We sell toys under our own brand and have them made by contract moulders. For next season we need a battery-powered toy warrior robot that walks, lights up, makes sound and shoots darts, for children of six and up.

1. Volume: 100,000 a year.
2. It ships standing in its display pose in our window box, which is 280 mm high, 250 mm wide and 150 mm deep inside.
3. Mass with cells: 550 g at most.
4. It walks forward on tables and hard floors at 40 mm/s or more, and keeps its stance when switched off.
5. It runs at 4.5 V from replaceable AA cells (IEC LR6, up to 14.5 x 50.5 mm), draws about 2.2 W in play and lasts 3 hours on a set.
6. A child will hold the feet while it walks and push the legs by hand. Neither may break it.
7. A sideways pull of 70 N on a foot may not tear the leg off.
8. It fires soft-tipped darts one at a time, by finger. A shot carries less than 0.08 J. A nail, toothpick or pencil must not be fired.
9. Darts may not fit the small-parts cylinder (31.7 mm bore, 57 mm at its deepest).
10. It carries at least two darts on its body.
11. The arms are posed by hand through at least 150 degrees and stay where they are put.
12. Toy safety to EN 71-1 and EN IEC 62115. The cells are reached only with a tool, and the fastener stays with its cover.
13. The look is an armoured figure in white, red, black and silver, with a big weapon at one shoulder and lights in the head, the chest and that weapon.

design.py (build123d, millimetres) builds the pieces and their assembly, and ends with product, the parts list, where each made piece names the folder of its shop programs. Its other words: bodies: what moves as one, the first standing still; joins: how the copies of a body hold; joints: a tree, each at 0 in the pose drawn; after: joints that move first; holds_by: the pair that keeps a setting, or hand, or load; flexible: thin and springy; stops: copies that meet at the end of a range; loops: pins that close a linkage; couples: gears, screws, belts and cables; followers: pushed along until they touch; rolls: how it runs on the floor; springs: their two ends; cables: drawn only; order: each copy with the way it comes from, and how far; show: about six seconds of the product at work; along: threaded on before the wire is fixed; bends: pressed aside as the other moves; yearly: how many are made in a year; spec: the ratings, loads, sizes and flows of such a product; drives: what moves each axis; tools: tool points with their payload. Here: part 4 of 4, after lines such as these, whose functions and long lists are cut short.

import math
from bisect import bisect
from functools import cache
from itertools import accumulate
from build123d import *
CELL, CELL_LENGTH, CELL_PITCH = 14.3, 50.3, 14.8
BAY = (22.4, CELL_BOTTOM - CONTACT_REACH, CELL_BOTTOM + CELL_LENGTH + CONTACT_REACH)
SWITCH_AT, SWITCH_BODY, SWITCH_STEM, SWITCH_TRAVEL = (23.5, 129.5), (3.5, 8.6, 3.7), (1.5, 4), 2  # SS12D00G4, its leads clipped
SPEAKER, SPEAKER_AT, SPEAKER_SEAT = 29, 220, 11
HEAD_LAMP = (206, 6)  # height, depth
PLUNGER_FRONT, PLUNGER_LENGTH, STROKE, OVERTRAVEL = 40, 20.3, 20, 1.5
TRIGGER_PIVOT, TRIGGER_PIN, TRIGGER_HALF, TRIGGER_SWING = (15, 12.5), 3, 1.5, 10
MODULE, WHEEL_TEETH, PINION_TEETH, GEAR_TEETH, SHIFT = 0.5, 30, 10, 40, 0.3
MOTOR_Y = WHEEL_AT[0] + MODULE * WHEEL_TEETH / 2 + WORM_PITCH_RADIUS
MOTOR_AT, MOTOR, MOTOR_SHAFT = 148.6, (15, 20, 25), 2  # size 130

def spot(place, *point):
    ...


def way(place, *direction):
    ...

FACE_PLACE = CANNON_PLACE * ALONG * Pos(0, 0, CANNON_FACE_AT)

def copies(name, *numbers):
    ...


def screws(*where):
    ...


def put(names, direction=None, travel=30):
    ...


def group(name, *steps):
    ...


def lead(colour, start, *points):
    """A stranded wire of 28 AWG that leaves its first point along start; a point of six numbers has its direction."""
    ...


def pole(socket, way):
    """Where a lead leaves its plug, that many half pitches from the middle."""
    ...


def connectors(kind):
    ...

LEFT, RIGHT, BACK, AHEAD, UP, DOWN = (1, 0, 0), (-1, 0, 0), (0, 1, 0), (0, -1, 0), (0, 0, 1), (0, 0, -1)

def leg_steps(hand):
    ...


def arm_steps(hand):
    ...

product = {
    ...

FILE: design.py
    # One rail: three AA cells, 4.5 V, 0.5 A running and 1.3 A with the motor stalled. It comes by the battery leads to the board, and goes through a resettable
    # fuse, a diode and the MOSFET Q3 to the motor's plug and the sound chip. The slide switch, on two leads, turns Q3 on; it is the only stop, and cuts motor, sound and light.
    # Motor: its own two leads. Speaker (transistor Q1) and visor lamp: four leads up the neck. Cannon lamp: two leads up the post. Chest lamps: on the board.
    # Plugs: battery XH-2, motor PH-2, switch PH-3, head PH-4, cannon ZH-2. The switch's leads go through an eye in its shelf, outboard of the leg bar.
    # There are no brakes, encoders or sensors, and no lead crosses a joint.
    "cables": [
        lead("red", BACK, pole("battery", 1), (-15.5, -3, 173), (-12.5, 1, 179), (-4, 3, 183), (8, 4.5, 185), (CELL_PITCH, 15.4, BAY[2] - 0.1, *BACK)),
        lead("black", BACK, pole("battery", -1), (-20.5, -1, 161), (-24, 9, 150), (-23.5, 15.5, 138), (-CELL_PITCH - 1, 16.4, BAY[1] + 0.1, *LEFT)),
        *(lead("yellow", BACK, pole("switch", 2 * k), (19.5, -2 + k, 162 + k), (23, 1.25 + 1.25 * k, 148, *DOWN), (23, 1.25 + 1.25 * k, SWITCH_AT[1] + 0.4, *DOWN)) for k in (1, -1)),
        lead("red", BACK, pole("motor", -1), (13, -4.4, 180), (5, -4.4, 179.5), (0.6, MOTOR_Y - 7.4, MOTOR_AT + 28.5, -1, 0, -0.8)),
        lead("black", BACK, pole("motor", 1), (15, 2, 181.5), (7, 9.5, 180), (0.6, MOTOR_Y + 7.4, MOTOR_AT + 28.5, -1, 0, -0.7)),
        *(lead(colour, BACK, pole("head", -k), (1.27 * k, -2, 194, *UP), (1.27 * k, -2.2, 198), (1.27 * k, -HEAD_LAMP[1], HEAD_LAMP[0] - 2.6, 0, -0.8, 1)) for k, colour in ((1, "blue"), (-1, "white"))),
        *(lead("green", BACK, pole("head", -3 * k), (3 * k, -1, 194, *UP), (3 * k, -1, 201, *UP), (3 * k, SPEAKER_SEAT - 3.4, SPEAKER_AT - 10.5, *BACK)) for k in (1, -1)),
        *(lead(colour, BACK, pole("cannon", k), (-18.5, -1.5 - 0.7 * k, 184 + k), (-23, -0.7 * k, 192.5), (-30.5, -0.7 * k, 196), (-34.5, -0.7 * k, 202.5), (-39.5, -0.7 * k, 208.2), (-44, -0.7 * k, 209.8),
               (-47, -0.7 * k, 214, *UP), (-47, -0.7 * k, 220, *UP), (*spot(FACE_PLACE, 1.27 * k, 0, -2), *AHEAD)) for k, colour in ((1, "blue"), (-1, "white")))],
    "order": [
        group("motor", put(["Motor-1", "Motor shaft-1"]), put("Worm-1", DOWN, 15)),
        group("first crank", put("Crank-2"), put("Crank shaft-1", LEFT, 15)),
        *leg_steps(1), *leg_steps(-1),
        group("drive", put("Gearbox right-1"), put("@first crank", RIGHT, 45), put("@motor", LEFT), put("Wheel shaft-1", LEFT), put("Worm wheel-1", LEFT), put("Clutch spring-1", LEFT),
              put("Clutch-1", LEFT), put("Output gear-1", LEFT), put("Gearbox left-1", LEFT), put(copies("Gearbox screw", 1, 2, 3), RIGHT), put("Crank-1", LEFT),
              put("@left leg", LEFT), put(copies("Pivot screw", 1, 2, 3), LEFT), put("@right leg", RIGHT), put(copies("Pivot screw", 4, 5, 6), RIGHT)),
        *arm_steps(1), *arm_steps(-1),
        group("helmet back", put("Helmet back-1"), put("Speaker-1", AHEAD)),
        group("head", put("Helmet front-1"), put("Visor-1", BACK, 40), put("LED-3", BACK), put("@helmet back", BACK), put(screws("helmet"), BACK)),
        group("cannon face", put("Cannon face-1"), put("LED-4", way(FACE_PLACE, 0, 0, -1), 15)),
        # The lamp's lead, with its plug on, hangs out of the closed cannon, and is laid in the open channel of the cradle's front before the back is glued on
        group("cannon", put("Cannon outer-1"), put("@cannon face", LEFT), put("Cannon inner-1", LEFT), put(screws("cannon"), LEFT), put("Cradle front-1", DOWN, 20), put("Cradle back-1", BACK, 40)),
        group("board", put("Sound board-1"), put(connectors("socket"), BACK, 10), put(copies("LED", 1, 2), AHEAD, 10)),
        group("back", put("Torso back-1"), put([*copies("End contact", 1, 2), *copies("Bridge contact", 1, 2)], BACK), put("Door insert-1", BACK)),
        group("door", put("Battery door-1"), put("Door washer-1", AHEAD, 10)),
        *(group(f"dart {k}", put(f"Dart shaft-{k}"), put(f"Dart tip-{k}", UP, 15)) for k in (1, 2, 3)),
        group("switch", put(["Switch-1", "Switch slider-1"]), put("Switch knob-1", LEFT, 10)),
        put("Torso front-1"), put(["Chest window-1", "Lens strip-1"], BACK, 40), put(["Breastplate-1", "Chest trim-1"], AHEAD),
        put("@board", BACK, 40), put(screws("board"), BACK), put("@drive", BACK, 90), put("@switch", BACK),
        put("@left arm", BACK, 110), put("@right arm", BACK, 110), put("@cannon", BACK, 60), put("@head", BACK, 60), put(connectors("plug"), BACK, 40),
        put("@back", BACK, 50), put(screws("torso"), BACK, 50), put(copies("Cell", 1, 2, 3), BACK),
        {"put": ["@door"], "path": [[0, 0, -2.3], [0, 20, 0]]}, put("Door screw-1", BACK), put("Dart rack-1", BACK), *(put(f"@dart {k}", UP) for k in (1, 2, 3))],
    "show": [
        {"move": {"switch": SWITCH_TRAVEL}, "seconds": 0.3}, {"light": True, "seconds": 0.3},
        {"move": {"rotor": 3 * 360 * WHEEL_TEETH * GEAR_TEETH / PINION_TEETH, "roll": 120}, "seconds": 2.4, "steady": True},
        {"move": {"right shoulder": 30, "left shoulder": 105}, "seconds": 1},
        {"move": {"trigger": TRIGGER_SWING}, "seconds": 0.2}, {"move": {"plunger": STROKE + 1}, "seconds": 0.6}, {"move": {"trigger": 0}, "seconds": 0.2},
        {"move": {"trigger": TRIGGER_SWING}, "seconds": 0.3}, {"move": {"plunger": 0}, "seconds": 0.1},
        {"move": {"trigger": 0, "right shoulder": 0, "left shoulder": 0}, "seconds": 0.8}],
    "spec": {"size": [None, None, 250], "grams": 410, "volts": 4.5, "watts": 2.2, "run_hours": 3},
}
